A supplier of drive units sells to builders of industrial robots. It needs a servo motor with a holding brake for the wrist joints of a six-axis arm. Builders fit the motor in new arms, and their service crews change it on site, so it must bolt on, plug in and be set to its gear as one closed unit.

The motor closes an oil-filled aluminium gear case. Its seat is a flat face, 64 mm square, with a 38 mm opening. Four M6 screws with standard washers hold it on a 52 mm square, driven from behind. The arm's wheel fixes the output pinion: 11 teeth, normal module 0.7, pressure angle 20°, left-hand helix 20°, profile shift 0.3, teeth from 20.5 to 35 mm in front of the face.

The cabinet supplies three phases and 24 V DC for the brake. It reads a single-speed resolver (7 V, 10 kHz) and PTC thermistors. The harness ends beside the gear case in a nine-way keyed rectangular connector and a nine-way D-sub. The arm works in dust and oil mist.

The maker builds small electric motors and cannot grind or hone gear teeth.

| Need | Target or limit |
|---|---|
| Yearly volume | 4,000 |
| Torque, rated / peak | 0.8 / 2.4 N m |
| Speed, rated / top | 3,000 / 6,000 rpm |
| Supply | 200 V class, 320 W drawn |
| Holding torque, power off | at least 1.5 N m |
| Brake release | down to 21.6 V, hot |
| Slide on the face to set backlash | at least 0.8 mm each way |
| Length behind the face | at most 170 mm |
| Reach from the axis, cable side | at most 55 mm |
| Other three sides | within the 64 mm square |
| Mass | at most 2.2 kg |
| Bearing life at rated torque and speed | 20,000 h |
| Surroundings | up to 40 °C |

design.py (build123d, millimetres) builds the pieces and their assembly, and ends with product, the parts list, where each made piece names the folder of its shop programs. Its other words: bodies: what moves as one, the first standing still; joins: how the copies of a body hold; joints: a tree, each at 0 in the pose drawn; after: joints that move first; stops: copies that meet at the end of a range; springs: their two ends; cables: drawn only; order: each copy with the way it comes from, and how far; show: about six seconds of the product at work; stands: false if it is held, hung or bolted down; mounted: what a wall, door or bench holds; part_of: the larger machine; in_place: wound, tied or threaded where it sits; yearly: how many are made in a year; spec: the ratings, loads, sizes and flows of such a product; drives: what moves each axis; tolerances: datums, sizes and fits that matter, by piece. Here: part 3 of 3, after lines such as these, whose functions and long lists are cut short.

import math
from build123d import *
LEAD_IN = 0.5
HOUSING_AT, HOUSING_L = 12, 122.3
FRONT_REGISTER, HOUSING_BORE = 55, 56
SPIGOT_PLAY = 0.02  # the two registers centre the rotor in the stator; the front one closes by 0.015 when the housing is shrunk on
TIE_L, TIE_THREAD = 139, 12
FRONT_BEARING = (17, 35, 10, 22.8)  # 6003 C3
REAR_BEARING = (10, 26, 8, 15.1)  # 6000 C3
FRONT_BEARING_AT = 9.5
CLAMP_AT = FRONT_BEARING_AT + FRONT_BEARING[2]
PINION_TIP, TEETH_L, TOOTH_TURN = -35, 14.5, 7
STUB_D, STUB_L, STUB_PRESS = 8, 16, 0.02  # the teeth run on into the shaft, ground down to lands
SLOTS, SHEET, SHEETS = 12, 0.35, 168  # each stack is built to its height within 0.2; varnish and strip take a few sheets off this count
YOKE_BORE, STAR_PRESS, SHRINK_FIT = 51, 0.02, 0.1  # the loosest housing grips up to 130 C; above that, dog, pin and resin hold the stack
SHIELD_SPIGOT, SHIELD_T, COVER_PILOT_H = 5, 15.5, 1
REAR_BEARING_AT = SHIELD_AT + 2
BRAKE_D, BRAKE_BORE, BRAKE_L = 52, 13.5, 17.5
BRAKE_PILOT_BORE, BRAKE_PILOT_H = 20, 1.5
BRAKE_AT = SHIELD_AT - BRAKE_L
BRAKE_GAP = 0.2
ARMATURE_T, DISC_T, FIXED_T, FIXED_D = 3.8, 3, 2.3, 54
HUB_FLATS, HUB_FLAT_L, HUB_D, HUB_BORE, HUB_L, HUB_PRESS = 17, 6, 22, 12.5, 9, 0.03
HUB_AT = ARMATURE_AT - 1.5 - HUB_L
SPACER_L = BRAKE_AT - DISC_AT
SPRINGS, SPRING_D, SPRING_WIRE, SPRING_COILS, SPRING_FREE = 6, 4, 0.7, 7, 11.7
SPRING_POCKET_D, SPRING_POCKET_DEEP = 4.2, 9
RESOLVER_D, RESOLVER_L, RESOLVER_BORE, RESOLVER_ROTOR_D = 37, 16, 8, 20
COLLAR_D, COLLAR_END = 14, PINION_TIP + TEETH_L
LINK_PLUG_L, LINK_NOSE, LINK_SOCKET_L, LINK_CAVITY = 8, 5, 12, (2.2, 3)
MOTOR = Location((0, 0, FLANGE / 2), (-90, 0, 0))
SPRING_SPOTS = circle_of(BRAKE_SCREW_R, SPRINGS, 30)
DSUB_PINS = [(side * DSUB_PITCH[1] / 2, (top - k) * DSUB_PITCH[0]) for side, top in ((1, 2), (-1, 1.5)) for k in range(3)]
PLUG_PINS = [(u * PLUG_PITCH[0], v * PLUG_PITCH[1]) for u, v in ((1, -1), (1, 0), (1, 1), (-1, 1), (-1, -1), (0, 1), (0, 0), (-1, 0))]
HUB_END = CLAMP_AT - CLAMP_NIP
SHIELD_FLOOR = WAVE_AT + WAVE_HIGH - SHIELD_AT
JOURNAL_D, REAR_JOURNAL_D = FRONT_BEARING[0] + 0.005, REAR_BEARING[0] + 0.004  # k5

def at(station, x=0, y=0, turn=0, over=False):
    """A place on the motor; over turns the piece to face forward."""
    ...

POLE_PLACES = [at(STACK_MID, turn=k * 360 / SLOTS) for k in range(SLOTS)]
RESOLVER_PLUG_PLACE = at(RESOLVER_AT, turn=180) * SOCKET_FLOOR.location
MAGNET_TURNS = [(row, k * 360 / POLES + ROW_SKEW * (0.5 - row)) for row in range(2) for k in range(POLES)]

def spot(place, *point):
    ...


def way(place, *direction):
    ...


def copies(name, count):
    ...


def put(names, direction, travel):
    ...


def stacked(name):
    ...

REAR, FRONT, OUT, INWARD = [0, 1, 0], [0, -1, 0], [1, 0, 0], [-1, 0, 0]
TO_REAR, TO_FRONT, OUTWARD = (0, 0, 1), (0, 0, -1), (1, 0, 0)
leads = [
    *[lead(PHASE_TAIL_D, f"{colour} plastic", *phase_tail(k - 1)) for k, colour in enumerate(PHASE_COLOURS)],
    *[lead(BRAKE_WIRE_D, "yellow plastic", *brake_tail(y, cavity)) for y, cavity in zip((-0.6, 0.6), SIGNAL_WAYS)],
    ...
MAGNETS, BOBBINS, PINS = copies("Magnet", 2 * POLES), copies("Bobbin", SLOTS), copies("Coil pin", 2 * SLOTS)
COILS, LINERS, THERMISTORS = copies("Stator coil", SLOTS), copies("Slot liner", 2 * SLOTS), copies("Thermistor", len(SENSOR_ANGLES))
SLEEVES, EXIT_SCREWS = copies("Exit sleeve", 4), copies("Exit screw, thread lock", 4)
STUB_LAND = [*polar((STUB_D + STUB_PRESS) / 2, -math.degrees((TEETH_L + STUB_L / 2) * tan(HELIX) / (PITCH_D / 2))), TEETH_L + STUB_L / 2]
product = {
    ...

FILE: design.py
    "springs": [{"copy": name, "from": ["armature", spot(MOTOR, x, y, BRAKE_AT - BRAKE_GAP)], "to": ["frame", spot(MOTOR, x, y, BRAKE_AT + SPRING_POCKET_DEEP)]}
                for name, (x, y) in zip(copies("Brake spring", SPRINGS), SPRING_SPOTS)],
    "drives": [{"joint": "shaft", "by": ["Star lamination-30", "Magnet-1"], "rated": 0.8, "peak": 2.4, "speed": 18000, "brake": True}],
    # Supply rails; fuses, drive, brake output with its suppressor, stop circuit and resolver converter stand in the robot's cabinet:
    #   motor: three phases, 200 V class, 1.8 A rated and 5.4 A peak, from the axis drive by the power plug, the red, blue and black cores (0.5 mm2) and the in-line connector to the board
    #   earth: green core, unbroken from the power plug to the lug on the housing
    #   brake: 24 V DC, 0.46 A, from the brake output by the power plug, the yellow cores and the in-line connector; a stop cuts it with the drive, and the springs close the brake
    #   thermistors, three in series: 2.5 V, 1 mA, from the temperature input by the power plug, the thin blue cores and the in-line connector
    #   resolver: 7 V at 10 kHz, 50 mA, on D-sub pins 3 and 8; sine on 1 and 6 and cosine on 2 and 7, by the feedback lead and the resolver plug
    "cables": leads,
    "order": [
        # each bobbin is moulded round its two pins, not pushed onto them
        *[{"group": f"pole {k + 1}", "steps": [
            {"put": PINS[2 * k:2 * k + 2]}, put(BOBBINS[k], FRONT, 5), {"put": [COILS[k]], "in_place": "wound"},
            put(LINERS[2 * k], way(place, 0, 1, 0), 6), put(LINERS[2 * k + 1], way(place, 0, -1, 0), 6)]} for k, place in enumerate(POLE_PLACES)],
        {"group": "yoke", "steps": stacked("Yoke lamination")},
        {"group": "housing", "steps": [{"put": ["Housing-1"]}, put("Stator screw, thread lock-1", OUT, 6)]},
        # yoke and housing go on at 180 C with 0.08 and 0.1 of play, the yoke through a guide sleeve, the housing led by the screw's dog
        {"group": "stator", "steps": [
            *stacked("Star lamination"),
            *[put(f"@pole {k + 1}", way(place, *OUTWARD), 14) for k, place in enumerate(POLE_PLACES)],
            put("@yoke", FRONT, 69), put(THERMISTORS, REAR, 5), put("Connection board-1", REAR, 6), put("@housing", FRONT, 114), put("Stator pin-1", OUT, 8),
            {"put": ["Potting resin-1"], "in_place": "poured"}]},
        {"group": "core", "steps": stacked("Rotor lamination")},
        {"group": "rotor", "steps": [
            {"put": ["Shaft-1"]}, put("Pinion-1", FRONT, 20), put("Balance ring-1", REAR, 137), put("@core", REAR, 134), {"put": ["Magnet resin-1"], "in_place": "poured"},
            *[put(name, way(at(0, turn=turn), *OUTWARD), 5) for name, (_, turn) in zip(MAGNETS, MAGNET_TURNS)],
            put("Balance ring-2", REAR, 75), {"put": ["Magnet band-1"], "in_place": "wound"}, put("Brake hub-1", REAR, 66)]},
        {"group": "brake", "steps": [
            {"put": ["Brake body-1"]}, put("Brake coil-1", FRONT, 17), put(copies("Brake spring", SPRINGS), FRONT, 12), put(copies("Brake spacer", 3), FRONT, 9),
            put("Brake armature-1", FRONT, 9), put("Friction disc-1", FRONT, 6), put("Brake plate-1", FRONT, 6), put(copies("Brake plate screw, thread lock", 3), FRONT, 17)]},
        {"group": "shield", "steps": [
            {"put": ["Rear shield-1"]}, put("Rear O-ring-1", FRONT, 6), put("Wave washer-1", FRONT, 15), put(["Rear bearing inner ring-1", "Rear bearing outer ring-1"], FRONT, 14),
            put("@brake", FRONT, 6), put(copies("Brake screw, thread lock", 3), REAR, 24)]},
        # each cable clamp lies in its ribs when the lead is pushed through, and is crimped there
        {"group": "power exit", "steps": [
            {"put": ["Power exit cap-1"]}, put("Power grommet-1", FRONT, 6), put("Power cable clamp-1", INWARD, 16), put("Lead plug-1", INWARD, 16),
            {"put": ["Motor socket-1"], "path": [[0, LINK_NOSE + 0.6, 0], [-16, 0, 0]]}]},
        {"group": "feedback exit", "steps": [{"put": ["Feedback exit cap-1"]}, put("Feedback grommet-1", FRONT, 6), put("Feedback cable clamp-1", INWARD, 11)]},
        {"group": "cover", "steps": [
            {"put": ["Rear cover-1"]}, put("Lead bush-1", OUT, 6), put("Feedback exit gasket-1", OUT, 8), put("@feedback exit", OUT, 10), put(SLEEVES[2:], OUT, 20), put(EXIT_SCREWS[2:], OUT, 24)]},
        {"put": ["Flange-1"]},
        put("Front O-ring-1", REAR, 6),
        put(["Front bearing inner ring-1", "Front bearing outer ring-1"], REAR, 13),
        put("Bearing clamp plate-1", REAR, 5),
        put(copies("Clamp plate screw, thread lock", 3), REAR, 12),
        put("@rotor", REAR, 60),  # a sleeve backs the inner ring from the front
        put("Circlip-1", FRONT, 48),
        put("@stator", REAR, 151),  # on the slide of a fixture that holds the shaft between centres
        put("@shield", REAR, 62),  # with the brake released, so that the disc finds the hub; a sleeve presses the inner ring home
        put(copies("Through screw", 4), REAR, TIE_L + 4),
        put("Resolver spacer-1", REAR, 24),
        put(["Resolver rotor-1", "Resolver stator-1", "Resolver winding-1"], REAR, 20),
        put("Resolver washer-1", REAR, 4),
        put("Resolver bolt, thread lock-1", REAR, 14),
        put(copies("Ear washer", 2), REAR, 16),
        put(copies("Resolver screw, thread lock", 2), REAR, 22),
        put("Resolver plug-1", way(RESOLVER_PLUG_PLACE, *TO_REAR), 12),
        put("Cover O-ring-1", REAR, 24),
        put("@cover", REAR, 26),
        put(copies("Cover screw, thread lock", 4), REAR, 26),
        put("Earth lug-1", OUT, 6),
        put("Earth washer-1", OUT, 6),
        put("Earth screw-1", OUT, 9),
        put("Power exit gasket-1", OUT, 8),
        put("@power exit", OUT, 10),
        put(SLEEVES[:2], OUT, 20),
        put(EXIT_SCREWS[:2], OUT, 24),
        put("Shaft seal-1", FRONT, 46),
        put("Face O-ring-1", FRONT, 40),
        put("Shrink sleeve-1", INWARD, 15),  # slid along the lead and shrunk there
        put(["Power plug-1", *copies("Power pin", len(PLUG_PINS))], FRONT, 30),
        put(["D-sub shell-1", "D-sub insert-1", *copies("D-sub pin", len(DSUB_PINS))], FRONT, 30),
    ],
    "show": [{"move": {"brake": BRAKE_GAP}, "seconds": 0.4}, {"move": {"shaft": 1080}, "seconds": 2.8}, {"move": {"shaft": 0}, "seconds": 2.4}, {"move": {"brake": 0}, "seconds": 0.4}],
    "tolerances": {
        # the places of faces along the axis keep the wave washer's room, and the brake hub clear of the armature
        "Flange": {"datums": [[29, 15, 0], [FRONT_BEARING[1] / 2, 0, FRONT_BEARING_AT + 5]], "features": [
            {"at": [FRONT_BEARING[1] / 2, 0, FRONT_BEARING_AT + 5], "size": "H7", "ra": 0.8}, {"at": [(FRONT_REGISTER - SPIGOT_PLAY) / 2, 0, HOUSING_AT + 2], "size": "h6", "position": 0.03},
            {"at": [(FRONT_REGISTER - SPIGOT_PLAY) / 2, 0, HUB_END - 2 * LEAD_IN], "size": "h6"}, {"at": [16, 0, FRONT_BEARING_AT], "place": 0.05}, {"at": [29.5, 0, HOUSING_AT], "place": 0.05}]},
        "Housing": {"datums": [[29.5, 0, 0], [0, 0, 10]], "features": [
            {"at": [0, 0, 10], "size": "H6"}, {"at": [0, 0, 35], "size": "H6", "position": 0.03}, {"at": [29.8, 0, HOUSING_L], "place": 0.05}]},
        "Rear shield": {"datums": [[29.8, 0, SHIELD_SPIGOT], [REAR_BEARING[1] / 2, 0, 7]], "features": [
            {"at": [REAR_BEARING[1] / 2, 0, 7], "size": "H7", "ra": 0.8}, {"at": [(HOUSING_BORE - SPIGOT_PLAY) / 2, 0, 2 * LEAD_IN], "size": "h6", "position": 0.03},
            {"at": [RESOLVER_D / 2, 0, SHIELD_T], "size": "H7", "position": 0.04}, {"at": [11.5, 0, SHIELD_FLOOR], "place": 0.05}, {"at": [15, 0, 0], "place": 0.05}]},
        # bearing seats k5; the pinion's fit is 0.008 tight at the least, and slips at 12 N m
        "Shaft": {"datums": [[JOURNAL_D / 2 + 1, 0, CLAMP_AT], [JOURNAL_D / 2, 0, FRONT_BEARING_AT + 5]], "features": [
            {"at": [JOURNAL_D / 2, 0, FRONT_BEARING_AT + 5], "size": [-0.004, 0.004]}, {"at": [REAR_JOURNAL_D / 2, 0, REAR_BEARING_AT + 4], "size": [-0.003, 0.003]},
            {"at": [STUB_D / 2, 0, COLLAR_END + STUB_L / 2], "size": "H5", "position": 0.01},
            {"at": [-7, 0, HUB_AT], "place": 0.1}, {"at": [5.6, 0, REAR_BEARING_AT], "place": 0.05}]},
        "Pinion": {"datums": [STUB_LAND], "features": [{"at": STUB_LAND, "size": "h5"}]},
        "Brake hub": {"datums": [[8.5, 0, 0], [0, 0, HUB_L / 2]], "features": [{"at": [0, 0, HUB_L / 2], "size": "H6"}, {"at": [7.4, 0, HUB_L], "place": 0.1}]},
        "Brake body": {"datums": [[16, 0, BRAKE_L]], "features": [{"at": [10, 0, 0], "place": 0.1}, {"at": [11.5, 0, BRAKE_L + BRAKE_PILOT_H], "place": 0.05}]},
        # both shrink fits of the stator are sized by its ground carbide lamination dies
        "Yoke lamination": {"datums": [[0, 27, 0]], "features": [
            {"at": [0, (HOUSING_BORE + SHRINK_FIT) / 2, SHEET / 2], "size": [-0.01, 0.01]}, {"at": [0, YOKE_BORE / 2, SHEET / 2], "size": [-0.02, 0]}]},
        "Star lamination": {"datums": [[20, 0, 0]], "features": [{"at": [(YOKE_BORE + STAR_PRESS) / 2, 0, SHEET / 2], "size": [-0.01, 0.01]}]},
        # these three set the brake's air gap
        "Brake spacer": {"datums": [[2, 0, 0]], "features": [{"at": [2, 0, SPACER_L], "place": 0.015}]},
        "Brake armature": {"datums": [[17, 0, 0]], "features": [{"at": [17, 0, ARMATURE_T], "place": 0.01}]},
        "Friction disc": {"datums": [[17, 0, 0]], "features": [{"at": [17, 0, DISC_T], "place": 0.015}]},
    },
    "spec": {
        "grams": 1980,
        "volts": 200, "watts": 320, "rpm": 3000,
        # the teeth's forces at the peak torque
        "loads": [{"on": "Pinion-1", "newtons": 628, "way": [0, 0, -1], "at": spot(MOTOR, 0, 0, PINION_TIP + TEETH_L / 2)}, {"on": "Pinion-1", "newtons": 213, "way": REAR, "at": spot(MOTOR, 0, 0, PINION_TIP)},
                  {"joint": "shaft", "newton_metres": 2.4}],
    },
}
